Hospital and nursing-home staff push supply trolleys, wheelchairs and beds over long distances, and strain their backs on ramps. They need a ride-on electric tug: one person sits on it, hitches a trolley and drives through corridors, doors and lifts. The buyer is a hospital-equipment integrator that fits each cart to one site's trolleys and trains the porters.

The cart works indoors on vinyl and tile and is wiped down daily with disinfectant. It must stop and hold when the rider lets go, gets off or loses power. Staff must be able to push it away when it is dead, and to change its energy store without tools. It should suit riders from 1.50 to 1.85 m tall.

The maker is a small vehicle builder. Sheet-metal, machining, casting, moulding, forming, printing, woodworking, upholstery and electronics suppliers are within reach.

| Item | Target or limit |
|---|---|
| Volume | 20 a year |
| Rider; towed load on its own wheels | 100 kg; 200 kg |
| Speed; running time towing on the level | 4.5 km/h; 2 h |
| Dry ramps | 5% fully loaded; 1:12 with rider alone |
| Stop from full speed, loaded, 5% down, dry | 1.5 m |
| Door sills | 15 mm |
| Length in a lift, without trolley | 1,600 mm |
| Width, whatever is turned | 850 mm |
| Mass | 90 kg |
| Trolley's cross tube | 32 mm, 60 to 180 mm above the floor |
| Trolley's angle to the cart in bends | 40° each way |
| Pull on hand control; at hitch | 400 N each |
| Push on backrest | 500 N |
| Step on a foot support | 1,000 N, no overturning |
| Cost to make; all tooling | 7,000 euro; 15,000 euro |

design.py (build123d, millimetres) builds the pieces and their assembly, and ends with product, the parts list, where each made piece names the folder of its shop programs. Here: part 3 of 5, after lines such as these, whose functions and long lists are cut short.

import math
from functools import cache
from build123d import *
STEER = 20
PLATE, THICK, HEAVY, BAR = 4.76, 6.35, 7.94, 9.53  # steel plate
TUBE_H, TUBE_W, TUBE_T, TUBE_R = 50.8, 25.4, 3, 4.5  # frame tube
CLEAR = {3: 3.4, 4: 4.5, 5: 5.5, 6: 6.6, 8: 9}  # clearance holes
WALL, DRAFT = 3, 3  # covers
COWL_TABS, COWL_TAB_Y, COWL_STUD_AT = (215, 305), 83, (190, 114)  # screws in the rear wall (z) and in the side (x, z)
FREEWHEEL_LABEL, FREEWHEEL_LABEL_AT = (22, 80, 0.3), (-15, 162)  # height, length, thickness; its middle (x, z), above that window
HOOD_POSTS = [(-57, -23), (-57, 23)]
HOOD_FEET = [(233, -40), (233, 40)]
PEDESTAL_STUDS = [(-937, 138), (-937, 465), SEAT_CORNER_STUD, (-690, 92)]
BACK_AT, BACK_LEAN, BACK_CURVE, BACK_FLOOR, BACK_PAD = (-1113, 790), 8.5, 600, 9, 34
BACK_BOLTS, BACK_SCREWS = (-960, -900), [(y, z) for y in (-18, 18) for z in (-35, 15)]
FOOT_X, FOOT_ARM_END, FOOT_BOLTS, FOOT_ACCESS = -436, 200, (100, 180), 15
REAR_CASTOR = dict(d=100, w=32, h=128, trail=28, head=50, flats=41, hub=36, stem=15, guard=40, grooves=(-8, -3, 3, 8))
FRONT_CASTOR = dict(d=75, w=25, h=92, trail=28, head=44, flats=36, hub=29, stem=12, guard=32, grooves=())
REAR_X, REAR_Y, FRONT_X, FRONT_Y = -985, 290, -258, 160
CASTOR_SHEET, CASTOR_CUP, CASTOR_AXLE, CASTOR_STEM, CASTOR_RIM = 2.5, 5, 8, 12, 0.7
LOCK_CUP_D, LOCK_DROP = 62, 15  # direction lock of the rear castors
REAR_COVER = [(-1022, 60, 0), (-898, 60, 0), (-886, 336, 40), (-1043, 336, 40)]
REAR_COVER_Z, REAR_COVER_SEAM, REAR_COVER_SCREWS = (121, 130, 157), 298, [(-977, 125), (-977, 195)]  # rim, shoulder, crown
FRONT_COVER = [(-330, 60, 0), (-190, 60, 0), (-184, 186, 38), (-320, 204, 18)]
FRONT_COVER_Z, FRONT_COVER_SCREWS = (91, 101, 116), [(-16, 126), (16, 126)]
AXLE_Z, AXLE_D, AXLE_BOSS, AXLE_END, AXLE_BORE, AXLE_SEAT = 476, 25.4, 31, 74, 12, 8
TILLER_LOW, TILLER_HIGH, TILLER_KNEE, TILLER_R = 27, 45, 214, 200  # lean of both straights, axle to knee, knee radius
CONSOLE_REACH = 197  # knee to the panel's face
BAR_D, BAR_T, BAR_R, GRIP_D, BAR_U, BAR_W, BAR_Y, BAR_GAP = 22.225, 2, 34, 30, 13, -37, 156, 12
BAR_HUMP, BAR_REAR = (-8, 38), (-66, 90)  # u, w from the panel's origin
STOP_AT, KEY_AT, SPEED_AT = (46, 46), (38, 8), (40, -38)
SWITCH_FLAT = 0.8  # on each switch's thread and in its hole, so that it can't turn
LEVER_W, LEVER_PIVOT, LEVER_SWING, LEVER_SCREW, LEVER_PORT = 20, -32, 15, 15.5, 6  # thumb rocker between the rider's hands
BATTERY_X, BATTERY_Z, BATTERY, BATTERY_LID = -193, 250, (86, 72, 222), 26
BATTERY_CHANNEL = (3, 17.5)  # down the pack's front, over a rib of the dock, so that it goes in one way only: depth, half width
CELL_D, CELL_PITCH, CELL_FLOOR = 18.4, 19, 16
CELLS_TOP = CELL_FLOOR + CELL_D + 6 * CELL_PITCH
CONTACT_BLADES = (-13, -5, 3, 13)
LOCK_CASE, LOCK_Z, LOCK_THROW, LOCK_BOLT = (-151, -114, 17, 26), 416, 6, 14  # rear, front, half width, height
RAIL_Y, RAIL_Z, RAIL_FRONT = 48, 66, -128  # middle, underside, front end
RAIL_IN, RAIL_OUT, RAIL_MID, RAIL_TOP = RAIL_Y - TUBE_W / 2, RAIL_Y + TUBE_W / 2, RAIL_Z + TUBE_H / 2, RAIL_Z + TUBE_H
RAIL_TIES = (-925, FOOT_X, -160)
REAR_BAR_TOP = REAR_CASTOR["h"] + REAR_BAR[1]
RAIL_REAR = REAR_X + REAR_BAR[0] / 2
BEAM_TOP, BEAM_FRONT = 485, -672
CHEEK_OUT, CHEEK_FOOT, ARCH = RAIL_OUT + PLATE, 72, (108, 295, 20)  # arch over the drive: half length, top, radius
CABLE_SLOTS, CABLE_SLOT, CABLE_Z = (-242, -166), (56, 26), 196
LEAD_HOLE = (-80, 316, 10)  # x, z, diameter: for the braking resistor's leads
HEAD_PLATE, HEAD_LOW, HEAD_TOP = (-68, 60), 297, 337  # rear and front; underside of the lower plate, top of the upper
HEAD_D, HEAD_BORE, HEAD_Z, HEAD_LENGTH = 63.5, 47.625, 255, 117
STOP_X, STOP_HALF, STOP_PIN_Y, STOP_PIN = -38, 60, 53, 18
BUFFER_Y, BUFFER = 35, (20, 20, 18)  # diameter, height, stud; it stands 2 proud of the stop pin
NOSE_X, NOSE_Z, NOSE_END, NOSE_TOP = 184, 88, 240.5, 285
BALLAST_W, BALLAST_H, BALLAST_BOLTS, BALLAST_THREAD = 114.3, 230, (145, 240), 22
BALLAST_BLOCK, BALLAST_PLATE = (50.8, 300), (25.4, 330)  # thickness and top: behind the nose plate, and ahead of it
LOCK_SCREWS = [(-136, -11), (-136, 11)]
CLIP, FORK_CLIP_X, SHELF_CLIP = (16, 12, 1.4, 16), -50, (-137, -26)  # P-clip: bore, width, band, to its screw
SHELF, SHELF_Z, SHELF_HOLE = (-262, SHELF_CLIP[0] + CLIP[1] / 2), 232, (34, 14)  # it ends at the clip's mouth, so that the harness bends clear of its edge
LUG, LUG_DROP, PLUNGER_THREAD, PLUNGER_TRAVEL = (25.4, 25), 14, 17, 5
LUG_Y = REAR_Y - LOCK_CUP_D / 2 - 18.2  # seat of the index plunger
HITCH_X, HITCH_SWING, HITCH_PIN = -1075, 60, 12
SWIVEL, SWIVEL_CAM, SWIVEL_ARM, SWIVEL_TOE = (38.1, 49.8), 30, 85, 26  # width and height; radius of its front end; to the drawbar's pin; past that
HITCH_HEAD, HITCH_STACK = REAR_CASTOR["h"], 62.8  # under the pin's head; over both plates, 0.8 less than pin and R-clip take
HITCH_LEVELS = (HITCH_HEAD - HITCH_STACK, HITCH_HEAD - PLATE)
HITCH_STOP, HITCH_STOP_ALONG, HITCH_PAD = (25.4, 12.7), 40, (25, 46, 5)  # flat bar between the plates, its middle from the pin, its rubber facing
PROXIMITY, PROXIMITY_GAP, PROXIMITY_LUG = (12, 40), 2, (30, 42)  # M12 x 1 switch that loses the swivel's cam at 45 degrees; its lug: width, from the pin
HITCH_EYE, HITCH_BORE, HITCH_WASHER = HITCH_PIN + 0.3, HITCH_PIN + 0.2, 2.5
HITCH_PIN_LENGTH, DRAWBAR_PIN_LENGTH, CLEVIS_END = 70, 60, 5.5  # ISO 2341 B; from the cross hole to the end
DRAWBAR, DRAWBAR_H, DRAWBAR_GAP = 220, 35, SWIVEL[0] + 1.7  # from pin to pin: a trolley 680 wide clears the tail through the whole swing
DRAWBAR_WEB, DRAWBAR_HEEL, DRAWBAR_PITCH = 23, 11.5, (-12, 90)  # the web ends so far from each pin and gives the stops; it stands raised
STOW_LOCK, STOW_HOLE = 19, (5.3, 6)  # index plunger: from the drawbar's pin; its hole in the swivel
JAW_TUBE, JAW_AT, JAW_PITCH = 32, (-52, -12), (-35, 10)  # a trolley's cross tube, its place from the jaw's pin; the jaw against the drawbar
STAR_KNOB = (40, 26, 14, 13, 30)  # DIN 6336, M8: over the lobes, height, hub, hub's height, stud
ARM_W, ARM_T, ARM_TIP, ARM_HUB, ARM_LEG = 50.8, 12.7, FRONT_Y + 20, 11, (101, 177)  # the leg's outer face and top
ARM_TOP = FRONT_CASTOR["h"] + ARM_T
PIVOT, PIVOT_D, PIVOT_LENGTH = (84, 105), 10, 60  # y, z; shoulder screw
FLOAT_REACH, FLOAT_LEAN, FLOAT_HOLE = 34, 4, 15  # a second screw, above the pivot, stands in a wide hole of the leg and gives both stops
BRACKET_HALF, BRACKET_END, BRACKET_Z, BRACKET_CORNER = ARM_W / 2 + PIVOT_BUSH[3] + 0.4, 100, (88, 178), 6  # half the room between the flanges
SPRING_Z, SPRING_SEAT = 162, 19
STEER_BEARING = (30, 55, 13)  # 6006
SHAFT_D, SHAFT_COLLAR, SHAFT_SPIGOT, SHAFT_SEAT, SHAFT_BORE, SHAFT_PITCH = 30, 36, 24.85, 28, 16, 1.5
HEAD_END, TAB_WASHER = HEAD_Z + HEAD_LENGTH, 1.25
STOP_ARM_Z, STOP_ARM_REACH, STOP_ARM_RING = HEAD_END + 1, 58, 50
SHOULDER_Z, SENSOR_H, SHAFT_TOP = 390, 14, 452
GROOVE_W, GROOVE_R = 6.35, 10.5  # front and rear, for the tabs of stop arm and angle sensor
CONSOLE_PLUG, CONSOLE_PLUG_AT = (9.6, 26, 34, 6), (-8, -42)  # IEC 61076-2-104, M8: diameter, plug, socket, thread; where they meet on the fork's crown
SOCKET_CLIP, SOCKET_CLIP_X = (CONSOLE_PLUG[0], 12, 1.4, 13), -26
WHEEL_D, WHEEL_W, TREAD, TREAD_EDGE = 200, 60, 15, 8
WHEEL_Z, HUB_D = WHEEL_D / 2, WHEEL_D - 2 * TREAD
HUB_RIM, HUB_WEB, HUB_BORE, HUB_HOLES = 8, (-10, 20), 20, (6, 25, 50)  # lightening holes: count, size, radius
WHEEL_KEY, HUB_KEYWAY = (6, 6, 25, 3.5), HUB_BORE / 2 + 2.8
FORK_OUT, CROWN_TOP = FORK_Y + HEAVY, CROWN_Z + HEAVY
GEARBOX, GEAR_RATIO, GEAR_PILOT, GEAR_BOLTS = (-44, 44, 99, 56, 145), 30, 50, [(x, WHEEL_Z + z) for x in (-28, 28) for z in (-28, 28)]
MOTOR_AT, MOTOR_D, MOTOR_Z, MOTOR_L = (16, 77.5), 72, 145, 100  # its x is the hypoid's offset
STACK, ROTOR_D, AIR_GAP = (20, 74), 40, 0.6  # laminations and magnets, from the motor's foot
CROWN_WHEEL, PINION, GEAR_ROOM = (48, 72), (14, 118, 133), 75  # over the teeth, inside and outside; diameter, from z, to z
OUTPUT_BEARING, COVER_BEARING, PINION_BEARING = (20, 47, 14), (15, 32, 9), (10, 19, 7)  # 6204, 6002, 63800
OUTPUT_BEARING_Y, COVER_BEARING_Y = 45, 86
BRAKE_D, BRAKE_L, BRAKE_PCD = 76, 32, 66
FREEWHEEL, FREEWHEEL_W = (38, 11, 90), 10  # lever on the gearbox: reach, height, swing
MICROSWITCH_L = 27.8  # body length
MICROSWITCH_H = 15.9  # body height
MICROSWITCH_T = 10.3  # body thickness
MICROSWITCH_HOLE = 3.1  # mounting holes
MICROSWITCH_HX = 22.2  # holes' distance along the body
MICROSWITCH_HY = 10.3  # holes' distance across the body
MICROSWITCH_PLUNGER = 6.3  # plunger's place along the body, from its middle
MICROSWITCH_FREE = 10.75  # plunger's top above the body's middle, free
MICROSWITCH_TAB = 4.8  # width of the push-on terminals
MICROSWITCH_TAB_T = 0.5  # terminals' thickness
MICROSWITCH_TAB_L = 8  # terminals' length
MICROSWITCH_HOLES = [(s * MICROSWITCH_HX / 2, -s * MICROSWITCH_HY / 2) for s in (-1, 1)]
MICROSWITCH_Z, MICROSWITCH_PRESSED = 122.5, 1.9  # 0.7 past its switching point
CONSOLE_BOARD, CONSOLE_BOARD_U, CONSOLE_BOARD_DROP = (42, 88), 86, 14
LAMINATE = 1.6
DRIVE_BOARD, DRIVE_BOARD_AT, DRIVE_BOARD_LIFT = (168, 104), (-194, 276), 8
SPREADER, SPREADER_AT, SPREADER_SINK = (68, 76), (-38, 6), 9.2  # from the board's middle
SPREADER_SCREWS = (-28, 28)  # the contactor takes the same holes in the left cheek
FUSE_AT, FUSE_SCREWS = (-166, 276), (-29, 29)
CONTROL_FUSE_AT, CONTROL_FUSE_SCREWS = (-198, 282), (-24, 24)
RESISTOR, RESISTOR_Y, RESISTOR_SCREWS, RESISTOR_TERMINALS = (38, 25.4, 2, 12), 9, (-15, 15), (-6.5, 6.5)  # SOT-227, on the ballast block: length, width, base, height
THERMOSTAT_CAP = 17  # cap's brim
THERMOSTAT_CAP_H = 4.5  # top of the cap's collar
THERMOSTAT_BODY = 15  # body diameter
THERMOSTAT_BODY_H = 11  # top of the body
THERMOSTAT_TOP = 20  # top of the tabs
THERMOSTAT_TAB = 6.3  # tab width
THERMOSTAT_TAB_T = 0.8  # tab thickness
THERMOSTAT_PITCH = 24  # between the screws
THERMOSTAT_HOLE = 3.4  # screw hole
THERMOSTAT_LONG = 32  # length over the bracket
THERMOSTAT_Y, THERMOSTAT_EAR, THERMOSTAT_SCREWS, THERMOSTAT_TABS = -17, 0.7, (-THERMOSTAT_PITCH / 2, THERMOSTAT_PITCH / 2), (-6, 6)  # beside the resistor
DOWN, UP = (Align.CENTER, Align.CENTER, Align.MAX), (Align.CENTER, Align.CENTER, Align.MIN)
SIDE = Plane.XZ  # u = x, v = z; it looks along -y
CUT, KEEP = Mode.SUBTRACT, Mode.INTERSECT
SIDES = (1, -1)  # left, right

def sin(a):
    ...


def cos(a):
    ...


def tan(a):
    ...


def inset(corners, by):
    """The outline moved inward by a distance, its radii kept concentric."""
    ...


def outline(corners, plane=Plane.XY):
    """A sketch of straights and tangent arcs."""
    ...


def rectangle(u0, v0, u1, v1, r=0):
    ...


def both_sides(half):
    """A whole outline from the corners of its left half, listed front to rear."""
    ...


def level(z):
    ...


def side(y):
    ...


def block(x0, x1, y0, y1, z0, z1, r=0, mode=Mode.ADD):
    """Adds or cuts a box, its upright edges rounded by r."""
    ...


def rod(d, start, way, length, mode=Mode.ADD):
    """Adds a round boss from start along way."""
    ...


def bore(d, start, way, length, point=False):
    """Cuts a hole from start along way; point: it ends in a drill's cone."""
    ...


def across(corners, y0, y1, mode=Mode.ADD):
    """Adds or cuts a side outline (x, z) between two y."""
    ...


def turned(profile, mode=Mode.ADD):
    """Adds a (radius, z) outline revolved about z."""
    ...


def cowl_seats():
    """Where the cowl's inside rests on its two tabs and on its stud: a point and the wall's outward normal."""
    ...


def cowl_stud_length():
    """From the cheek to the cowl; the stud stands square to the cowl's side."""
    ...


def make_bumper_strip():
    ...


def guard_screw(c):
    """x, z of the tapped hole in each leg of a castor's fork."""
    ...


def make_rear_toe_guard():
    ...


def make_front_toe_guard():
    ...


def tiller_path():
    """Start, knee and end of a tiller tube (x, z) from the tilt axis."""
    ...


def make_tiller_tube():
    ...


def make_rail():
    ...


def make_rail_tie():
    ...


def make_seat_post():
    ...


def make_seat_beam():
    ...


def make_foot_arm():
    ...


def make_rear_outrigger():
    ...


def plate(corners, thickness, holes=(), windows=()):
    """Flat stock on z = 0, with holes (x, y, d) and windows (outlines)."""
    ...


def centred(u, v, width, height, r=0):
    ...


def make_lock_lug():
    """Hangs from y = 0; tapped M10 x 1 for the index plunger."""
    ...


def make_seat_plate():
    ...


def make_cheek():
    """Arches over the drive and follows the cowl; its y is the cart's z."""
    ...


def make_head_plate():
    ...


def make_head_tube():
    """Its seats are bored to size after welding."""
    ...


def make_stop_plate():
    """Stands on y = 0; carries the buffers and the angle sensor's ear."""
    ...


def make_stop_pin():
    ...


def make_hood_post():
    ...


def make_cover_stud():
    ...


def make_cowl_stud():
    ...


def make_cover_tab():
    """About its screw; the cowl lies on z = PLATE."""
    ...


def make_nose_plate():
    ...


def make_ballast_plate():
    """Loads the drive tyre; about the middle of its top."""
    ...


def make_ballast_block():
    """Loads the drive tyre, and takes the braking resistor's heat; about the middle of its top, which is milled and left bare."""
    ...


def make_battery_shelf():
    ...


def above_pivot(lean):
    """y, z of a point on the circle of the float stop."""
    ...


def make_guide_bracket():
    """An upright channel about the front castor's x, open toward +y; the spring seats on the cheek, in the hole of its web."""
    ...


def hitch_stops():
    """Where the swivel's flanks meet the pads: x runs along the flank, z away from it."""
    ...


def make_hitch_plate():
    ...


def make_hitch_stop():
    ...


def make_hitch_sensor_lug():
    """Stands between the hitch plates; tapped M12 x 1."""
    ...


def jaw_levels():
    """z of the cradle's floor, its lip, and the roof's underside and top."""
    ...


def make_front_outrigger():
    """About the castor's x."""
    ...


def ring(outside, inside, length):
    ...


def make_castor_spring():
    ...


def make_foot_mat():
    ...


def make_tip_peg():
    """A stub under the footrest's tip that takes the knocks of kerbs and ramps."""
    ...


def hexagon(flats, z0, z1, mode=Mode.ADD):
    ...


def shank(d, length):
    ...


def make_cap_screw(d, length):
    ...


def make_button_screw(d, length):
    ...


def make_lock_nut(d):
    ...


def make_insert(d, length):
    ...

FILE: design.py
def make_star_knob():
    d, high, hub, neck, _ = STAR_KNOB
    with BuildPart() as knob:
        with BuildSketch(level(neck)) as star:
            Circle(d / 2)
            with PolarLocations(0.56 * d, 7):
                Circle(0.15 * d, mode=CUT)
            fillet(star.vertices(), 0.06 * d)
        extrude(amount=high - neck)
        with Locations((0, 0, high - 0.9 * d)):
            Sphere(0.9 * d, mode=KEEP)
        Cylinder(hub / 2, neck, align=UP)
        bore(9, (0, 0, 0), (0, 0, 1), 15)
    return knob.part


def make_star_knob_stud():
    with BuildPart() as stud:
        turned(shank(8, STAR_KNOB[4]) + [(4.5, 0), (4.5, 15), (0, 15)])
    return stud.part


def make_cable_clip(size):
    """P-clip; the cable runs along y, the screw is at +x."""
    d, wide, band, screw = size
    with BuildPart() as clip:
        rod(d + 2 * band, (0, -wide / 2, d / 2 + band), (0, 1, 0), wide)
        block(0, screw + 6, -wide / 2, wide / 2, 0, 2 * band)
        bore(d, (0, -wide, d / 2 + band), (0, 1, 0), 2 * wide)
        bore(5.3, (screw, 0, 0), (0, 0, 1), 5)
    return clip.part


def make_grommet():
    """Lines a slot in a cheek."""
    slot = centred(0, 0, *CABLE_SLOT, 12)
    with BuildPart() as grommet:
        for by, z0, z1 in ((-3, -1.5, 0), (0, 0, PLATE), (-3, PLATE, PLATE + 1.5)):
            extrude(outline(inset(slot, by), level(z0)), amount=z1 - z0, dir=(0, 0, 1))
        extrude(outline(inset(slot, 1.5), level(-2)), amount=10, dir=(0, 0, 1), mode=CUT)
    return grommet.part


def make_lead_grommet():
    r = LEAD_HOLE[2] / 2
    lip = [(r - 1.5, -1.5), (r + 2.5, -1.5), (r + 2.5, 0), (r, 0)]
    with BuildPart() as grommet:
        turned(lip + [(x, PLATE - z) for x, z in lip[::-1]])
    return grommet.part


# ---------------------------------------------------------------- bought units


def make_castor_head(c):
    """The stem is M12, and is tightened from above by a key in its socket; the hexagon seats on z = 0."""
    rivet = -CASTOR_CUP - CASTOR_SHEET - 0.4
    with BuildPart() as head:
        turned([(0, rivet - 2), (8.5, rivet - 2), (8.5, rivet), (6, rivet), (6, -CASTOR_CUP), (c["head"] / 2, -CASTOR_CUP), (c["head"] / 2, -3.5), (CASTOR_STEM / 2, -3.5), (CASTOR_STEM / 2, c["stem"] - 1), (CASTOR_STEM / 2 - 1, c["stem"]), (0, c["stem"])])
        hexagon(c["flats"], -3.5, 0)
        hexagon(6, c["stem"] - 6, c["stem"], CUT)
    return head.part


def make_castor_fork(c, lock=False):
    """The wheel trails toward +x; lock: a cup with two notches for the index plunger. The cart's maker taps the legs for the toe guard."""
    top, axle, inside = -CASTOR_CUP - 0.2, c["d"] / 2 - c["h"], c["hub"] / 2
    outside = inside + CASTOR_SHEET
    with BuildPart() as fork:
        with BuildSketch(side(outside)):
            with Locations((0, top - CASTOR_SHEET / 2)):
                Rectangle(0.7 * c["head"], CASTOR_SHEET)
            with Locations((c["trail"], axle)):
                Circle(1.3 * CASTOR_AXLE)
            make_hull()
        extrude(amount=2 * outside)
        rod(1.7 * CASTOR_AXLE, (c["trail"], -outside - 3, axle), (0, 1, 0), 2 * outside + 6)
        block(-50, 80, -inside, inside, -c["h"], top - CASTOR_SHEET, mode=CUT)
        rod(CASTOR_AXLE, (c["trail"], -inside, axle), (0, 1, 0), c["hub"])
        rod(c["head"], (0, 0, top), (0, 0, -1), CASTOR_SHEET)
        if lock:
            r = LOCK_CUP_D / 2
            turned([(0, top - CASTOR_SHEET), (r - 3, top - CASTOR_SHEET), (r - 3, top - LOCK_DROP), (r, top - LOCK_DROP), (r, top), (0, top)])
            for s in SIDES:
                block(-2.7, 2.7, s * (r - 4), s * (r + 1), top - LOCK_DROP, 4.5 - LUG_DROP, mode=CUT)
        bore(12.2, (0, 0, 0), (0, 0, -1), 10)
        x, z = guard_screw(c)
        bore(4, (x, -outside, z), (0, 1, 0), 2 * outside)
    return fork.part


def make_castor_wheel(c):
    """About its axle, along z."""
    rim, half, hub = CASTOR_RIM * c["d"] / 2, c["w"] / 2, c["hub"] / 2 - 0.2
    face = [(CASTOR_AXLE / 2 + 0.1, hub), (1.15 * CASTOR_AXLE, hub), (1.15 * CASTOR_AXLE, half - 4), (rim - 3, half - 4), (rim - 3, half), (rim, half)]
    with BuildPart() as wheel:
        turned([(x, -z) for x, z in face] + face[::-1])
    return wheel.part


def make_castor_tyre(c):
    r, half = c["d"] / 2, c["w"] / 2
    with BuildPart() as tyre:
        turned([(CASTOR_RIM * r, -half), (r, -half, 0.4 * half), (r, half, 0.4 * half), (CASTOR_RIM * r, half)])
        for z in c["grooves"]:
            turned(rectangle(r - 1.2, z - 0.6, r + 1, z + 0.6), CUT)
        if c["grooves"]:  # notches across the shoulders
            with Locations((0, 0, -half), (0, 0, half)), PolarLocations(r, 24):
                Box(5, 1.5, 2 * (half - c["grooves"][-1] - 2), mode=CUT)
    return tyre.part


def make_plunger_body():
    """M10 x 1; the hexagon seats on z = 0."""
    with BuildPart() as body:
        turned(shank(10, PLUNGER_THREAD) + [(0, 0)])
        hexagon(13, 0, 6)
        bore(5.06, (0, 0, 6), (0, 0, -1), PLUNGER_THREAD + 6)
    return body.part


def make_plunger_pin():
    tip = -PLUNGER_THREAD - PLUNGER_TRAVEL
    with BuildPart() as pin:
        turned([(0, tip), (2.1, tip), (2.5, tip + 0.4), (2.5, 6.3), (6.5, 6.3), (6.5, 14, 4), (10.5, 18, 2), (10.5, 26.3, 4), (0, 26.3)])
    return pin.part


def hub_profile():
    """Radius and place along the axle."""
    r, inner, bore_r, half = HUB_D / 2, HUB_D / 2 - HUB_RIM, HUB_BORE / 2, WHEEL_W / 2
    a, b = HUB_WEB
    return [(bore_r, a + 0.5), (bore_r + 0.5, a), (inner, a), (inner, -half), (r, -half), (r, half), (inner, half), (inner, b), (bore_r + 0.5, b), (bore_r, b - 0.5)]


def make_wheel_hub():
    """Its z is the axle; the keyway (DIN 6885) lies toward +x."""
    count, d, radius = HUB_HOLES
    with BuildPart() as hub:
        turned(hub_profile())
        with PolarLocations(radius, count):
            Cylinder(d / 2, WHEEL_W, mode=CUT)
        block(0, HUB_KEYWAY, -WHEEL_KEY[0] / 2, WHEEL_KEY[0] / 2, *HUB_WEB, mode=CUT)
    return hub.part


def make_drive_tyre():
    with BuildPart() as tyre:
        turned([(HUB_D / 2, -WHEEL_W / 2), (WHEEL_D / 2, -WHEEL_W / 2, TREAD_EDGE), (WHEEL_D / 2, WHEEL_W / 2, TREAD_EDGE), (HUB_D / 2, WHEEL_W / 2)])
    return tyre.part


def axial(profile, mode=Mode.ADD):
    """Adds a (radius, y) outline revolved about the drive axle."""
    revolve(outline(profile, level(WHEEL_Z)), axis=Axis((0, 0, WHEEL_Z), (0, 1, 0)), mode=mode)


def upright(profile, mode=Mode.ADD):
    """Adds a (radius, z) outline revolved about the motor's axis."""
    x, y = MOTOR_AT
    revolve(outline([(x + r, z) for r, z in profile], side(y)), axis=Axis((x, y, 0), (0, 0, 1)), mode=mode)


def make_gearbox_case():
    rear, front, far, foot, top = GEARBOX
    seat, floor = OUTPUT_BEARING[1] / 2, OUTPUT_BEARING_Y + OUTPUT_BEARING[2]
    with BuildPart() as case:
        across([(rear, foot, 16), (front, foot, 16), (front, top, 0), (rear, top, 16)], FORK_OUT, far - 4)
        rod(MOTOR_D, (*MOTOR_AT, top), (0, 0, -1), 4)  # the motor's flange
        rod(GEAR_PILOT, (0, FORK_OUT, WHEEL_Z), (0, -1, 0), 5)
        axial([(0, 30), (17.5, 30), (17.5, OUTPUT_BEARING_Y), (seat, OUTPUT_BEARING_Y), (seat, floor), (GEAR_ROOM / 2, floor), (GEAR_ROOM / 2, far), (0, far)], CUT)
        bore(PINION_BEARING[1], (*MOTOR_AT, top), (0, 0, -1), top - PINION[1])
        for x, z in GEAR_BOLTS:
            bore(8, (x, FORK_OUT, z), (0, 1, 0), 15)
    return case.part


def freewheel_switch():
    """Its place on the gearbox cover: the upright lever presses its plunger."""
    return Plane(origin=(FREEWHEEL_W / 2 + MICROSWITCH_FREE - MICROSWITCH_PRESSED, GEARBOX[2], MICROSWITCH_Z), x_dir=(0, 0, -1), z_dir=(0, 1, 0)).location


def make_gearbox_cover():
    far, seat, spigot = GEARBOX[2], COVER_BEARING[1] / 2, GEAR_ROOM / 2
    with BuildPart() as cover:
        axial([(seat, COVER_BEARING_Y), (spigot, COVER_BEARING_Y), (spigot, far - 4), (spigot + 3, far - 4), (spigot + 3, far), (4.05, far), (4.05, far - 3), (seat, far - 3)])
        for hole in MICROSWITCH_HOLES:
            bore(3, (freewheel_switch() * Pos(*hole)).position, (0, -1, 0), 8)
    return cover.part


def make_freewheel_lever():
    """Upright, the gearbox drives; laid back, its clutch frees the wheel from gears and brake. It clicks in at both ends, and lets its switch open within 3 degrees of upright."""
    far, (reach, high, _) = GEARBOX[2], FREEWHEEL
    with BuildPart() as lever:
        axial([(0, far - 3), (4, far - 3), (4, far + 0.1), (9, far + 0.1), (9, far + high), (0, far + high)])
        across(rectangle(-FREEWHEEL_W / 2, WHEEL_Z - 4, FREEWHEEL_W / 2, WHEEL_Z + reach, 4), far + 3, far + high)
    return lever.part


def make_microswitch_body():
    mid = MICROSWITCH_T / 2
    with BuildPart() as body:
        with Locations((0, 0, mid)):
            Box(MICROSWITCH_L, MICROSWITCH_H, MICROSWITCH_T)
        fillet(body.edges().filter_by(Axis.Z), 1)
        with Locations(*[(s * MICROSWITCH_HX / 2, -s * MICROSWITCH_HY / 2, mid) for s in (-1, 1)]):
            Cylinder(MICROSWITCH_HOLE / 2, MICROSWITCH_T, mode=Mode.SUBTRACT)
        with Locations((0, 0, MICROSWITCH_T)):
            Box(14, 8, 0.5, mode=Mode.SUBTRACT)  # the sunk field for the ratings
        with Locations(Location((MICROSWITCH_PLUNGER, MICROSWITCH_H / 2, mid), (90, 0, 0))):
            Cylinder(1.7, 12, mode=Mode.SUBTRACT)
        with Locations((-9, -MICROSWITCH_H / 2 - MICROSWITCH_TAB_L / 2 + 0.5, mid)):
            Box(MICROSWITCH_TAB_T, MICROSWITCH_TAB_L + 1, MICROSWITCH_TAB)  # common
        with Locations(*[(MICROSWITCH_L / 2 + MICROSWITCH_TAB_L / 2 - 0.5, y, mid) for y in (4.5, -1.5)]):
            Box(MICROSWITCH_TAB_L + 1, MICROSWITCH_TAB_T, MICROSWITCH_TAB)  # normally closed, normally open
        with Locations(Location((-9, -MICROSWITCH_H / 2 - MICROSWITCH_TAB_L + 3, mid), (0, 90, 0))):
            Cylinder(0.8, 3, mode=Mode.SUBTRACT)
        with Locations(Location((MICROSWITCH_L / 2 + MICROSWITCH_TAB_L - 3, 1.5, mid), (90, 0, 0))):
            Cylinder(0.8, 9, mode=Mode.SUBTRACT)
    return body.part


def make_microswitch_plunger():
    with BuildPart() as plunger:
        with Locations(Location((MICROSWITCH_PLUNGER, MICROSWITCH_FREE, MICROSWITCH_T / 2), (90, 0, 0))):
            Cylinder(1.6, 6, align=UP)
        fillet(plunger.edges().group_by(Axis.Y)[-1], 1)
    return plunger.part


def make_gearbox_bearing(size):
    bore_d, outside, wide = size
    return ring(outside, bore_d + 0.06, wide)


def make_output_seal():
    """Radial shaft seal 25 x 35 x 7; jacket and lip are drawn as they are before they are fitted."""
    with BuildPart() as seal:
        turned([(12.9, 0), (17.65, 0), (17.65, 7), (16.3, 7), (16.3, 1.5), (14.2, 1.5), (13.9, 6), (12.9, 6), (12.2, 4.8), (12.9, 3.6)])
    return seal.part


def make_output_shaft():
    """With its crown wheel; M16 for the wheel nut."""
    wide, _, long, deep = WHEEL_KEY
    r, (a, b), tail = HUB_BORE / 2, HUB_WEB, COVER_BEARING[0] / 2
    (inner, outer), teeth = (d / 2 for d in CROWN_WHEEL), MOTOR_AT[1] - PINION[0] / 2 - 0.3
    near, back, far, end = OUTPUT_BEARING_Y - 0.1, OUTPUT_BEARING_Y + OUTPUT_BEARING[2] + 0.1, COVER_BEARING_Y - 0.1, COVER_BEARING_Y + COVER_BEARING[2]
    crown = [(14, back), (14, back + 1), (outer, back + 1), (outer, teeth), (inner, teeth), (inner, teeth - 3), (r, teeth - 3)]
    with BuildPart() as shaft:
        axial([(0, a - 25), (7, a - 25), (8, a - 24), (8, a + 1), (r - 0.5, a + 1), (r, a + 1.5), (r, b), (12.5, b), (12.5, near), (r, near), (r, back), *crown, (r, far), (tail, far), (tail, end), (0, end)])
        with BuildSketch(Plane.YZ.offset(r - deep)):
            with Locations(((a + b + 1) / 2, WHEEL_Z)):
                SlotOverall(long, wide)
        extrude(amount=wide, mode=CUT)
    return shaft.part


def make_pinion():
    (d, foot, shoulder), shaft = PINION, PINION_BEARING[0] / 2
    with BuildPart() as pinion:
        upright([(0, foot), (d / 2 - 1, foot), (d / 2, shoulder), (shaft, shoulder), (shaft, MOTOR_Z), (0, MOTOR_Z)])
    return pinion.part


def brake_screws():
    return [(MOTOR_AT[0] + BRAKE_PCD / 2 * cos(a), MOTOR_AT[1] + BRAKE_PCD / 2 * sin(a)) for a in (0, 120, 240)]


def make_motor_stator():
    """The wound stack is shrunk into the housing, which takes its heat to gearbox and fork; the upper end plate carries the brake."""
    r, bore_r, foot, top = MOTOR_D / 2, ROTOR_D / 2 + AIR_GAP, MOTOR_Z, MOTOR_Z + MOTOR_L
    low, high = (foot + z for z in STACK)
    with BuildPart() as stator:
        upright([(13, foot), (r, foot), (r, top - 10), (BRAKE_D / 2, top - 10), (BRAKE_D / 2, top), (13, top), (13, top - 10), (r - 3, top - 10), (r - 3, high), (bore_r, high), (bore_r, low), (r - 3, low), (r - 3, foot + 8), (13, foot + 8)])
        upright([(bore_r + 2, low - 10), (r - 5, low - 10), (r - 5, high + 10), (bore_r + 2, high + 10)])  # the winding's ends
        for x, y in brake_screws():
            bore(4, (x, y, top), (0, 0, -1), 9)
    return stator.part


def make_motor_sensor_board():
    """Three Hall switches and a thermistor, on the winding's end."""
    return ring(MOTOR_D - 6, ROTOR_D - 6, LAMINATE)


def make_motor_bearing():
    """6000."""
    return ring(26, 10.06, 8)


def make_motor_rotor():
    """Magnets on the shaft, whose tail carries brake disc and encoder magnet."""
    foot, top = MOTOR_Z, MOTOR_Z + MOTOR_L
    low, high = (foot + z for z in STACK)
    with BuildPart() as rotor:
        upright([(0, foot), (5, foot), (5, low), (ROTOR_D / 2, low), (ROTOR_D / 2, high), (5, high), (5, top + 15), (3, top + 15), (3, top + BRAKE_L + 8), (0, top + BRAKE_L + 8)])
        with BuildSketch(Plane.YZ.offset(MOTOR_AT[0] + 3.2)):
            with Locations((MOTOR_AT[1], top + 7)):
                SlotOverall(10, 3, rotation=90)
        extrude(amount=3, mode=CUT)
    return rotor.part


def brake_posts(d, z0, z1, mode=Mode.ADD):
    for x, y in brake_screws():
        rod(d, (x - MOTOR_AT[0], y - MOTOR_AT[1], z0), (0, 0, 1), z1 - z0, mode)


def make_brake_body():
    with BuildPart() as body:
        turned([(9.5, 9.65), (BRAKE_D / 2, 9.65), (BRAKE_D / 2, BRAKE_L - 0.8), (BRAKE_D / 2 - 0.8, BRAKE_L), (9.5, BRAKE_L)])
        brake_posts(7, 0, 10)
        brake_posts(4.3, 0, BRAKE_L, CUT)
    return body.part


def make_brake_plate():
    with BuildPart() as armature:
        turned([(9.5, 5.5), (BRAKE_D / 2 - 0.5, 5.5), (BRAKE_D / 2 - 0.5, 9.5), (9.5, 9.5)])
        brake_posts(7.4, 0, 10, CUT)
    return armature.part


def make_brake_disc():
    with BuildPart() as disc:
        turned([(5, 0), (28.5, 0), (28.5, 5.5), (9, 5.5), (9, 14), (5, 14)])
        block(0, 6.4, -1.5, 1.5, 0, 14, mode=CUT)
    return disc.part


def make_encoder_case():
    with BuildPart() as case:
        turned([(10, 0), (BRAKE_D / 2, 0), (BRAKE_D / 2, 2), (20, 2), (20, 12), (0, 12), (0, 9), (10, 9)])
        brake_posts(4.3, 0, 2, CUT)
    return case.part


def make_encoder_magnet():
    """Pushed onto the motor's tail."""
    return ring(18, 5.96, 5)


def make_angle_sensor():
    with BuildPart() as case:
        turned([(18.1, 0), (28, 0), (28, SENSOR_H - 1), (18.1, SENSOR_H - 1)])
        block(STOP_X - THICK - 2, -25, -6, 6, 0, 3, 2)
        bore(CLEAR[3], (STOP_X - THICK / 2, 0, 0), (0, 0, 1), 3)
    return case.part


def make_angle_sensor_hub():
    with BuildPart() as hub:
        add(ring(36, SHAFT_SEAT + 0.1, SENSOR_H))
        block(-SHAFT_SEAT / 2 - 1, -GROOVE_R - 0.2, 0.05 - GROOVE_W / 2, GROOVE_W / 2 - 0.05, 0, 6)
    return hub.part


def battery_channel():
    deep, half = BATTERY_CHANNEL
    block(BATTERY[0] / 2 - deep, BATTERY[0], -half, half, 0, BATTERY[2], mode=CUT)


def make_battery_lid():
    long, wide, high = BATTERY
    with BuildPart() as lid:
        block(-long / 2, long / 2, -wide / 2, wide / 2, high - BATTERY_LID, high, 5)
        extrude(outline([(-wide / 2 - 1, -1, 0), (wide / 2 + 1, -1, 0), (wide / 2 + 1, high, 5), (8 - wide / 2, high, 4), (-wide / 2 - 1, high - 22, 10)], Plane.YZ), amount=long, both=True, mode=KEEP)
        block(-28, 28, 6, 26, high - 18, high, 6, CUT)  # the grip
        block(20, 30, -25, -20, high - 1.5, high, 1, CUT)  # window of the charge gauge
        battery_channel()
        for s in SIDES:  # ribs that hold the cells down
            block(-35, 28, s * 29, s * 31.5, CELLS_TOP, high - BATTERY_LID)
    return lid.part


def make_battery_case():
    """A bicycle pack, about its foot."""
    long, wide, high = BATTERY
    bolt, front = LOCK_Z + LOCK_CASE[3] / 2 - BATTERY_Z, long / 2 - BATTERY_CHANNEL[0]
    with BuildPart() as case:
        block(-long / 2, long / 2, -wide / 2, wide / 2, 0, high - BATTERY_LID, 5)
        battery_channel()
        block(2.5 - long / 2, front - 2, 2.5 - wide / 2, wide / 2 - 2.5, CELL_FLOOR, bolt - 12, 1, CUT)
        block(2.5 - long / 2, front - 9, 2.5 - wide / 2, wide / 2 - 2.5, bolt - 13, high, 3, CUT)
        block(front - 6, long, -5.5, 5.5, bolt - LOCK_BOLT / 2 - 0.5, bolt + LOCK_BOLT / 2 + 0.5, mode=CUT)  # for the lock's bolt
        for x in CONTACT_BLADES:
            block(x - 0.5, x + 0.5, -4.5, 4.5, 0, 13, mode=CUT)
    return case.part

def make_battery_cells():
    """28 cells of size 18650 and 3.5 Ah, seven in series, joined by nickel strip."""
    with BuildPart() as cells:
        with BuildSketch(SIDE):
            with Locations((0, (CELL_FLOOR + CELLS_TOP) / 2)):
                with GridLocations(CELL_PITCH, CELL_PITCH, 4, 7):
                    Circle(CELL_D / 2)
        extrude(amount=32.5, both=True)
        for s in SIDES:
            block(-1.5 * CELL_PITCH - 3, 1.5 * CELL_PITCH + 3, s * 32.5, s * 32.8, CELL_FLOOR + 6, CELLS_TOP - 6)
    return cells.part


def make_battery_guard_board():
    with BuildPart() as board:
        block(-35, 30, -28, 28, CELLS_TOP, CELLS_TOP + 6)
    return board.part


def make_contact_block():
    high = BATTERY_Z - SHELF_Z - PLATE
    with BuildPart() as contacts:
        block(-22, 22, -10, 10, 0, 3)
        block(-18, 18, -6, 6, 0, high - 0.5)
        for x in CONTACT_BLADES:
            block(x - 0.4, x + 0.4, -4, 4, high - 1, high + 12)
    return contacts.part


def make_battery_lock():
    """Its key, on the right, draws the bolt."""
    rear, front, half, high = LOCK_CASE
    with BuildPart() as case:
        block(rear, front, -half, half, 0, high, 3)
        block(rear, front - 8, -5.1, 5.1, (high - LOCK_BOLT) / 2 - 0.1, (high + LOCK_BOLT) / 2 + 0.1, mode=CUT)
        rod(14, (front - 10, -half, high / 2), (0, -1, 0), 5)
        extrude(outline(centred(-half - 14, high / 2, 20, 20, 7), Plane.YZ.offset(front - 11)), amount=2)
        for x, y in LOCK_SCREWS:
            bore(CLEAR[4], (x, y, 0), (0, 0, 1), high)
            bore(7.6, (x, y, 14), (0, 0, 1), high)
    return case.part


def make_battery_bolt():
    """All that stands out is ramp: the pack's foot pushes it back."""
    rear, front, _, high = LOCK_CASE
    tip, tail, low, top = rear - LOCK_THROW, front - 8 - LOCK_THROW, (high - LOCK_BOLT) / 2, (high + LOCK_BOLT) / 2
    with BuildPart() as bolt:
        across([(tip, low), (tail, low), (tail, top), (rear, top), (tip, low + 2)], -5, 5)
    return bolt.part


def make_contactor():
    """On z = 0; its studs point to -y."""
    with BuildPart() as contactor:
        add(plate(centred(0, 0, 24, 70, 5), 3, [(0, v, CLEAR[4]) for v in SPREADER_SCREWS]))
        block(-20, 20, -22, 22, 0, 44, 4)
        for s in SIDES:
            rod(6, (s * 12, -22, 22), (0, -1, 0), 10)
    return contactor.part


def make_fuse_holder():
    with BuildPart() as holder:
        add(plate(centred(0, 0, 14, 70, 5), 3, [(0, v, CLEAR[4]) for v in FUSE_SCREWS]))
        block(-15, 15, -23, 23, 0, 22, 4)
    return holder.part


def make_control_fuse_holder():
    with BuildPart() as holder:
        add(plate(centred(0, 0, 12, 58, 4), 3, [(0, v, CLEAR[4]) for v in CONTROL_FUSE_SCREWS]))
        block(-10, 10, -18, 18, 0, 18, 3)
    return holder.part


def make_braking_resistor():
    """Thick film on a copper base, which lies in heat paste on z = 0; two screw terminals on top."""
    long, wide, base, high = RESISTOR
    with BuildPart() as case:
        block(-long / 2, long / 2, -wide / 2, wide / 2, 0, high - 3, 3)
        for x in RESISTOR_TERMINALS:
            rod(7, (x, 0, high), (0, 0, -1), 3)
        for x in RESISTOR_SCREWS:
            bore(4.2, (x, 0, 0), (0, 0, 1), base)
            bore(9, (x, 0, base), (0, 0, 1), high)
    return case.part


def make_thermostat_body():
    with BuildPart() as body:
        with Locations((0, 0, 0.6)):
            Cylinder(THERMOSTAT_BODY / 2 - 0.5, THERMOSTAT_BODY_H - 0.6, align=UP)
        with Locations((0, 0, THERMOSTAT_CAP_H)):
            Cylinder(THERMOSTAT_BODY / 2, THERMOSTAT_BODY_H - THERMOSTAT_CAP_H, align=UP)
        fillet(body.edges().group_by(Axis.Z)[-1], 0.4)
        with Locations((0, 0, THERMOSTAT_BODY_H)):
            Box(1.6, THERMOSTAT_BODY - 2, 3, align=(Align.CENTER, Align.CENTER, Align.CENTER))  # the rib between the tabs
    return body.part


def make_thermostat_cap():
    with BuildPart() as cap:
        Cylinder(THERMOSTAT_CAP / 2, 1.5, align=UP)
        fillet(cap.edges().group_by(Axis.Z)[0], 0.5)
        Cylinder(THERMOSTAT_BODY / 2 - 0.1, THERMOSTAT_CAP_H, align=UP)  # the collar, crimped on the body
        with Locations((0, 0, 0.6)):
            Cylinder(THERMOSTAT_BODY / 2 - 0.5, THERMOSTAT_CAP_H, align=UP, mode=Mode.SUBTRACT)
    return cap.part


def make_thermostat_bracket():
    a, b, c = THERMOSTAT_CAP / 2 + 0.1, THERMOSTAT_CAP / 2 + 0.3, THERMOSTAT_LONG / 2
    with BuildPart() as bracket:
        with BuildSketch(Plane.XZ):  # seen from the side: the ring lies on the brim, the ears step down to the surface
            with BuildLine():
                Polyline((-c, 0.1), (-b, 0.1), (-a, 1.5), (a, 1.5), (b, 0.1), (c, 0.1), (c, 0.7), (b + 0.45, 0.7), (a + 0.45, 2.1), (-a - 0.45, 2.1), (-b - 0.45, 0.7), (-c, 0.7), close=True)
            make_face()
        extrude(amount=15, both=True)
        with BuildSketch():
            with BuildSketch(mode=Mode.PRIVATE) as rounds:
                Circle(THERMOSTAT_CAP / 2 + 1.6)
                with Locations((-THERMOSTAT_PITCH / 2, 0), (THERMOSTAT_PITCH / 2, 0)):
                    Circle((THERMOSTAT_LONG - THERMOSTAT_PITCH) / 2)
            make_hull(rounds.sketch.edges())
            Circle(THERMOSTAT_BODY / 2 + 0.1, mode=Mode.SUBTRACT)
            with Locations((-THERMOSTAT_PITCH / 2, 0), (THERMOSTAT_PITCH / 2, 0)):
                Circle(THERMOSTAT_HOLE / 2, mode=Mode.SUBTRACT)
        extrude(amount=5, mode=Mode.INTERSECT)
    return bracket.part


def make_thermostat_tabs():
    with BuildPart() as tabs:
        for s in (-1, 1):
            with Locations((s * 3.9, 0, THERMOSTAT_BODY_H + THERMOSTAT_TAB_T / 2)):
                Box(5, THERMOSTAT_TAB, THERMOSTAT_TAB_T)
            with Locations((s * 3.4, 0, THERMOSTAT_BODY_H)):
                Cylinder(1.5, 1.5, align=UP)  # rivet
            with Locations((s * (6.4 - THERMOSTAT_TAB_T / 2), 0, THERMOSTAT_BODY_H)):
                Box(THERMOSTAT_TAB_T, THERMOSTAT_TAB, THERMOSTAT_TOP - THERMOSTAT_BODY_H, align=UP)
            with Locations(Location((s * 6, 0, THERMOSTAT_TOP - 4), (0, 90, 0))):
                Cylinder(0.9, 3, mode=Mode.SUBTRACT)  # the receptacle snaps in this hole
        chamfer(tabs.edges().group_by(Axis.Z)[-1].filter_by(Axis.X), 1)
    return tabs.part


def make_hitch_sensor():
    """Its sensing face lies on z = 0."""
    with BuildPart() as barrel:
        Cylinder(PROXIMITY[0] / 2, PROXIMITY[1], align=UP)
        chamfer(barrel.edges().filter_by(GeomType.CIRCLE), 0.6)
    return barrel.part


def make_console_socket():
    """Its mouth lies on z = 0."""
    d, _, long, thread = CONSOLE_PLUG
    with BuildPart() as socket:
        turned([(0, -long), (3.3, -long), (d / 2, 10 - long), (d / 2, 0), (4, 0), (4, -thread - 1), (0, -thread - 1)])
    return socket.part


def make_console_plug():
    d, long, _, thread = CONSOLE_PLUG
    with BuildPart() as plug:
        turned(shank(8, thread) + [(d / 2, 0), (d / 2, long - 10), (3.3, long), (0, long)])
    return plug.part


def make_slab(size):
    with BuildPart() as slab:
        Box(*size, align=UP)
    return slab.part


def switch_flat(d):
    """Cuts the flat along a switch's thread."""
    block(d / 2 - SWITCH_FLAT, d, -d, d, -30, 0, mode=CUT)


def make_stop_button_body():
    with BuildPart() as body:
        turned([(0, -9.5), (8, -9.5), (8, 0), (10, 0), (10, 5, 1.2), (6.7, 5), (6.7, 0), (0, 0)])
        switch_flat(16)
    return body.part


def make_stop_button_head():
    with BuildPart() as head:
        turned([(0, 4.2), (6.55, 4.2), (6.55, 13), (15, 13, 1.5), (15, 27, 7), (0, 27)])
    return head.part


def make_stop_button_contacts():
    with BuildPart() as contacts:
        block(-10, 10, -10, 10, -15.5, -9.5, 2)
        for s in SIDES:
            block(s * 4.4 - 4.25, s * 4.4 + 4.25, -8.9, 8.9, -28, -15.5)
            for y in (-6.6, 6.6):
                block(s * 4.4 - 1.4, s * 4.4 + 1.4, y - 0.25, y + 0.25, -34, -28)
    return contacts.part


def make_key_switch():
    with BuildPart() as body:
        turned([(0, -26), (5.5, -26), (5.5, -14), (6, -14), (6, 0), (7.5, 0), (7.5, 3, 1), (4.05, 3), (4.05, -10), (0, -10)])
        switch_flat(12)
    return body.part


def make_switch_key():
    with BuildPart() as key:
        rod(8, (0, 0, -10), (0, 0, 1), 13)
        extrude(outline([(-3, 3, 0), (3, 3, 0), (3, 8, 0), (9, 11, 4), (9, 27, 6), (-9, 27, 6), (-9, 11, 4), (-3, 8, 0)], Plane.YZ), amount=1, both=True)
    return key.part


def make_speed_switch():
    with BuildPart() as body:
        turned([(0, -24), (7.5, -24), (7.5, -12), (8, -12), (8, 0), (10.5, 0), (10.5, 3, 1), (0, 3)])
        with Locations((0, 0, -2)):
            Sphere(5.55, mode=CUT)
        block(-6, 6, -2.1, 2.1, -2, 3, mode=CUT)
        switch_flat(16)
    return body.part


def make_speed_switch_lever():
    with BuildPart() as lever:
        with Locations((0, 0, -2)):
            Sphere(5.5)
        turned([(0, 0), (2, 0), (2, 9), (6, 10), (7, 28, 3), (0, 28)])
    return lever.part


def make_drive_lever_body():
    """About the handlebar, which runs along y; it lies under the bar, at -x."""
    with BuildPart() as body:
        across(both_sides([(-0.5, 20, 0), (-14, 20, 8), (LEVER_PIVOT - 10, 13, 5)]), -LEVER_W / 2, LEVER_W / 2)
        bore(BAR_D, (0, -LEVER_W, 0), (0, 1, 0), 2 * LEVER_W)
        block(LEVER_PIVOT - 6.5, LEVER_PIVOT + 6.5, -LEVER_W, LEVER_W, -8.1, 8.1, mode=CUT)
        bore(4.1, (LEVER_PIVOT, 0, -11), (0, 0, 1), 22)
        for s in SIDES:
            bore(4, (0, 0, s * LEVER_SCREW), (-1, 0, 0), 12)
    return body.part


def make_drive_lever_clamp():
    with BuildPart() as clamp:
        rod(GRIP_D, (0, -LEVER_W / 2, 0), (0, 1, 0), LEVER_W)
        across(rectangle(-6, -20, 6, 20, 2), -LEVER_W / 2, LEVER_W / 2)
        block(-20, 0.5, -LEVER_W, LEVER_W, -30, 30, mode=CUT)
        bore(BAR_D, (0, -LEVER_W, 0), (0, 1, 0), 2 * LEVER_W)
        for s in SIDES:
            bore(CLEAR[4], (0, 0, s * LEVER_SCREW), (1, 0, 0), 6)
            bore(7.6, (6, 0, s * LEVER_SCREW), (1, 0, 0), 10)
    return clamp.part


def make_drive_lever():
    """A rocker: the right thumb drives ahead, the left one back."""
    with BuildPart() as rocker:
        extrude(outline(centred(0, 0, 90, 16, 6), Plane.YZ.offset(LEVER_PIVOT)), amount=3, both=True)
        rod(4, (LEVER_PIVOT, 0, -10.9), (0, 0, 1), 21.8)
    return rocker.part


# ---------------------------------------------------------------- placing


def at(spot, way=(0, 0, 1)):
    """A place whose z points along way."""
    return Plane(origin=spot, z_dir=way).location


def cowl_places(seats):
    """Seats of the left cowl, then of the right: z is the wall's outward normal."""
    return [Plane(origin=(p.X, s * p.Y, p.Z), x_dir=(0, 0, s), z_dir=(n.X, s * n.Y, n.Z)).location for s in SIDES for p, n in seats]


def spot(place, *point):
    """A point of a place, in the cart's coordinates."""
    return [round(v, 3) for v in (place * Pos(*point)).position]


def way(place, *direction):
    return [round(v, 6) for v in (place * Pos(*direction)).position - place.position]


def laid(body, corners, radius, place=Location()):
    """Points and directions of a cable that follows corners, bent round a radius."""
    corners = [Vector(c) for c in corners]
    steps = [(corners[0], corners[1] - corners[0])]
    for before, p, after in zip(corners, corners[1:], corners[2:]):
        a, b = (before - p).normalized(), (after - p).normalized()
        reach = radius / tan(a.get_angle(b) / 2)
        steps += [(p + a * reach, -a), (p + b * reach, b)]
    steps.append((corners[-1], corners[-1] - corners[-2]))
    return [[body, spot(place, *p), way(place, *d.normalized())] for p, d in steps]


if __name__ == "__main__":
    steered = Rot(0, 0, STEER)
    tiller = steered * Pos(0, 0, AXLE_Z)
    axle = tiller * Rot(0, -90 - TILLER_LOW, 0) * Rot(-90, 0, 0)
    console = tiller * Pos(tiller_path()[1]) * Rot(0, -TILLER_HIGH, 0) * Pos(0, 0, CONSOLE_REACH)
    wheel = steered * Pos(0, 0, WHEEL_Z) * Rot(-90, 0, 0)
    motor = steered * Pos(*MOTOR_AT, MOTOR_Z)
    brake = motor * Pos(0, 0, MOTOR_L)
    back = Pos(BACK_AT[0], 0, BACK_AT[1]) * Rot(0, -BACK_LEAN, 0)
    battery = Pos(BATTERY_X, 0, BATTERY_Z)
    swivel = Pos(HITCH_X, 0, HITCH_LEVELS[0] + PLATE + HITCH_WASHER + SWIVEL[1] / 2)
    drawbar = swivel * Pos(-SWIVEL_ARM, 0, 0) * Rot(0, DRAWBAR_PITCH[1], 0)
    jaw = drawbar * Pos(-DRAWBAR, 0, 0) * Rot(0, JAW_PITCH[1], 0)
    knob = jaw * Pos(JAW_AT[0], 0, jaw_levels()[3])
    drawbar_pins = [drawbar * Pos(x, -DRAWBAR_GAP / 2 - THICK, 0) * Rot(90, 0, 0) * Rot(0, 0, turn) for x, turn in ((0, 90), (-DRAWBAR, 180))]
    stow_nut = drawbar * Pos(STOW_LOCK, DRAWBAR_GAP / 2 + THICK, 0) * Rot(-90, 0, 0) * Rot(0, 0, 90)
    r_clips = [Pos(HITCH_X, 0, HITCH_HEAD + CLEVIS_END - HITCH_PIN_LENGTH)] + [place * Pos(0, 0, CLEVIS_END - DRAWBAR_PIN_LENGTH) for place in drawbar_pins]
    board = Pos(DRIVE_BOARD_AT[0], -CHEEK_OUT, DRIVE_BOARD_AT[1]) * Rot(90, 0, 0)
    spreader = board * Pos(*SPREADER_AT)
    contactor = Plane(origin=(DRIVE_BOARD_AT[0] + SPREADER_AT[0], CHEEK_OUT, DRIVE_BOARD_AT[1] + SPREADER_AT[1]), x_dir=(-1, 0, 0), z_dir=(0, 1, 0)).location
    fuse, control_fuse = (Plane(origin=(x, CHEEK_OUT, z), x_dir=(-1, 0, 0), z_dir=(0, 1, 0)).location for x, z in (FUSE_AT, CONTROL_FUSE_AT))
    ballast = Pos(NOSE_X - BALLAST_BLOCK[0] / 2, 0, BALLAST_BLOCK[1])
    resistor, thermostat = ballast * Pos(0, RESISTOR_Y), ballast * Pos(0, THERMOSTAT_Y)
    microswitch = steered * freewheel_switch()
    freewheel_label = cowl_places(cowl_seats())[2] * Pos(FREEWHEEL_LABEL_AT[1] - COWL_STUD_AT[1], FREEWHEEL_LABEL_AT[0] - COWL_STUD_AT[0], WALL)  # in the plane of the left cowl's stud
    hitch_axis = Pos(HITCH_X, 0, HITCH_HEAD - HITCH_STACK / 2) * Plane.YZ.location
    hitch_sensor = hitch_axis * Pos(0, 0, SWIVEL_CAM + PROXIMITY_GAP)
    socket_clip = steered * Pos(SOCKET_CLIP_X, CONSOLE_PLUG_AT[1], CROWN_TOP) * Rot(0, 0, 90)
    coupling_z = CROWN_TOP + SOCKET_CLIP[0] / 2 + SOCKET_CLIP[2]
    coupling = steered * at((*CONSOLE_PLUG_AT, coupling_z), (1, 0, 0))
    clips = [steered * Pos(FORK_CLIP_X, 0, CROWN_TOP) * Rot(0, 0, -90), Pos(*SHELF_CLIP, SHELF_Z) * Rot(180, 0, 0) * Rot(0, 0, -90)]
    stop_button, key_switch, speed_switch = (console * Pos(*where) for where in (STOP_AT, KEY_AT, SPEED_AT))
    lever = console * Pos(BAR_REAR[0], 0, BAR_REAR[1])
    gauge = console * Pos(CONSOLE_BOARD_U, 0, -CONSOLE_BOARD_DROP - LAMINATE)
    rear_castors = [Pos(REAR_X, s * REAR_Y, REAR_CASTOR["h"]) for s in SIDES]
    front_castors = [Pos(FRONT_X, s * FRONT_Y, FRONT_CASTOR["h"]) for s in SIDES]
    plungers = [at((REAR_X, s * LUG_Y, REAR_CASTOR["h"] - LUG_DROP), (0, -s, 0)) for s in SIDES] + [stow_nut * Pos(0, 0, PLUNGER_THREAD - THICK)]
    outriggers = [Pos(FRONT_X, 0, 0) * Rot(0, 0, 90 - s * 90) for s in SIDES]
    guides = [place * at((-BRACKET_HALF, *centre), (1, 0, 0)) for place in outriggers for centre in (PIVOT, above_pivot(FLOAT_LEAN))]
    bushes = [place * at((s * ARM_W / 2, *PIVOT), (s, 0, 0)) for place in outriggers for s in SIDES]
    spring_seats = [place * at((0, CHEEK_OUT, SPRING_Z), (0, 1, 0)) for place in outriggers]
    buffers = [at((STOP_X, s * BUFFER_Y, STOP_ARM_Z + HEAVY / 2), (-1, 0, 0)) for s in SIDES]
    bearings = [Pos(0, 0, z) for z in (HEAD_Z, HEAD_END - STEER_BEARING[2])]
    studs = [at((x, s * RAIL_OUT, z), (0, s, 0)) for s in SIDES for x, z in PEDESTAL_STUDS]
    rear_bosses = [at((x, s * y, REAR_BAR_TOP), (0, 0, -1)) for s in SIDES for x, y in REAR_COVER_SCREWS]
    front_bosses = [at((FRONT_X + x, s * y, ARM_TOP), (0, 0, -1)) for s in SIDES for x, y in FRONT_COVER_SCREWS]
    hood_bosses = [at((x, y, NOSE_Z + PLATE), (0, 0, -1)) for x, y in HOOD_FEET]
    back_bosses = [back * at((0, y, z), (-1, 0, 0)) for y, z in BACK_SCREWS]
    nose, tail = (Vector(*corner[:2]) for corner in FRONT_COVER[2:])
    flank, skew = 0.43 * nose + 0.57 * tail, math.degrees(math.atan2((nose - tail).Y, (nose - tail).X))
    strips = [Pos((REAR_COVER[2][0] + REAR_COVER[3][0]) / 2, s * REAR_COVER[2][1], REAR_COVER_Z[0] + 4.5) * Rot(-s * 90, 0, 0) for s in SIDES]
    strips += [Pos(flank.X, s * flank.Y, FRONT_COVER_Z[0] + 5) * Rot(0, 0, s * skew) * Rot(-s * 90, 0, 0) for s in SIDES]

    def axle_of(c):
        return Pos(c["trail"], 0, c["d"] / 2 - c["h"]) * Rot(-90, 0, 0)

    def guard_screws(c):
        x, z = guard_screw(c)
        return [at((x, s * (c["hub"] / 2 + CASTOR_SHEET + WALL), z), (0, s, 0)) for s in SIDES]

    rail, tie, seat_post, beam, foot_arm, cheek = make_rail(), make_rail_tie(), make_seat_post(), make_seat_beam(), make_foot_arm(), make_cheek()
    head_plate, hitch_plate, bracket, tab, stud, lug = make_head_plate(), make_hitch_plate(), make_guide_bracket(), make_cover_tab(), make_cover_stud(), make_lock_lug()
    arm, spring, mat, peg, tube = make_front_outrigger(), make_castor_spring(), make_foot_mat(), make_tip_peg(), make_tiller_tube()
    hood_post, hitch_stop, bumper, rear_guard, front_guard = make_hood_post(), make_hitch_stop(), make_bumper_strip(), make_rear_toe_guard(), make_front_toe_guard()
    m4x6, m4x8, m5x10, m5x16 = make_button_screw(4, 6), make_button_screw(4, 8), make_button_screw(5, 10), make_button_screw(5, 16)
    m4x20, m5x12, m8x20, m8_nut = make_cap_screw(4, 20), make_cap_screw(5, 12), make_cap_screw(8, 20), make_lock_nut(8)
    m4_insert, m5_insert = make_insert(4, 6), make_insert(5, 8)

    assembly = Compound(children=[
        # Frame
        *[Pos(RAIL_REAR, s * RAIL_Y, RAIL_MID) * Rot(90 - s * 90, 0, 0) * rail for s in SIDES],  # Rail
        *[Pos(x, -RAIL_IN, RAIL_MID) * Rot(0, 0, 90) * tie for x in RAIL_TIES],  # Rail tie
        *[Pos(RAIL_REAR + TUBE_H / 2, s * RAIL_Y, RAIL_TOP) * Rot(0, -90, 0) * seat_post for s in SIDES],  # Seat post
        *[Pos(RAIL_REAR, s * RAIL_Y, BEAM_TOP - TUBE_H / 2) * beam for s in SIDES],  # Seat beam
        *[Pos(FOOT_X, s * RAIL_OUT, RAIL_TOP - TUBE_W / 2) * Rot(0, 0, s * 90) * Rot(90, 0, 0) * foot_arm for s in SIDES],  # Foot arm
        Pos(REAR_X, 0, REAR_CASTOR["h"]) * make_rear_outrigger(),  # Rear outrigger-1
        *[Pos(REAR_X, y, REAR_CASTOR["h"]) * Rot(90, 0, 0) * lug for y in (LUG_Y + BAR, -LUG_Y)],  # Lock lug
        Pos(0, 0, BEAM_TOP) * make_seat_plate(),  # Seat plate-1
        *[Pos(0, y, 0) * Rot(90, 0, 0) * cheek for y in (CHEEK_OUT, -RAIL_OUT)],  # Cheek
        *[Pos(0, 0, z) * head_plate for z in (HEAD_LOW, HEAD_TOP - PLATE)],  # Head plate
        Pos(0, 0, HEAD_Z) * make_head_tube(),  # Head tube-1
        Pos(STOP_X - THICK, 0, HEAD_TOP) * Plane.YZ.location * make_stop_plate(),  # Stop plate-1
        *[at((STOP_X, s * STOP_PIN_Y, STOP_ARM_Z + HEAVY / 2), (1, 0, 0)) * make_stop_pin() for s in SIDES],  # Stop pin
        *[Pos(x, y, HEAD_TOP) * hood_post for x, y in HOOD_POSTS],  # Hood post
        Location() * make_nose_plate(),  # Nose plate-1
        Pos(0, 0, SHELF_Z) * make_battery_shelf(),  # Battery shelf-1
        *[place * bracket for place in outriggers],  # Guide bracket
        *[place * Pos(0, 0, -PLATE) * tab for place in cowl_places(cowl_seats()[:2])],  # Cover tab
        *[place * Pos(0, 0, -cowl_stud_length()) * make_cowl_stud() for place in cowl_places(cowl_seats()[2:])],  # Cowl stud
        *[place * stud for place in studs],  # Cover stud
        *[Pos(0, 0, z) * hitch_plate for z in HITCH_LEVELS],  # Hitch plate
        *[place * Pos(0, 0, HITCH_PAD[2]) * hitch_stop for place in hitch_stops()],  # Hitch stop
        hitch_axis * Pos(0, 0, PROXIMITY_LUG[1]) * make_hitch_sensor_lug(),  # Hitch sensor lug-1
        ballast * make_ballast_block(),  # Ballast block-1
        Pos(NOSE_X + PLATE + BALLAST_PLATE[0] / 2, 0, BALLAST_PLATE[1]) * make_ballast_plate(),  # Ballast plate-1
        *[at((NOSE_X + PLATE + BALLAST_PLATE[0], 0, z), (1, 0, 0)) * make_cap_screw(8, 50) for z in BALLAST_BOLTS],  # Ballast bolt
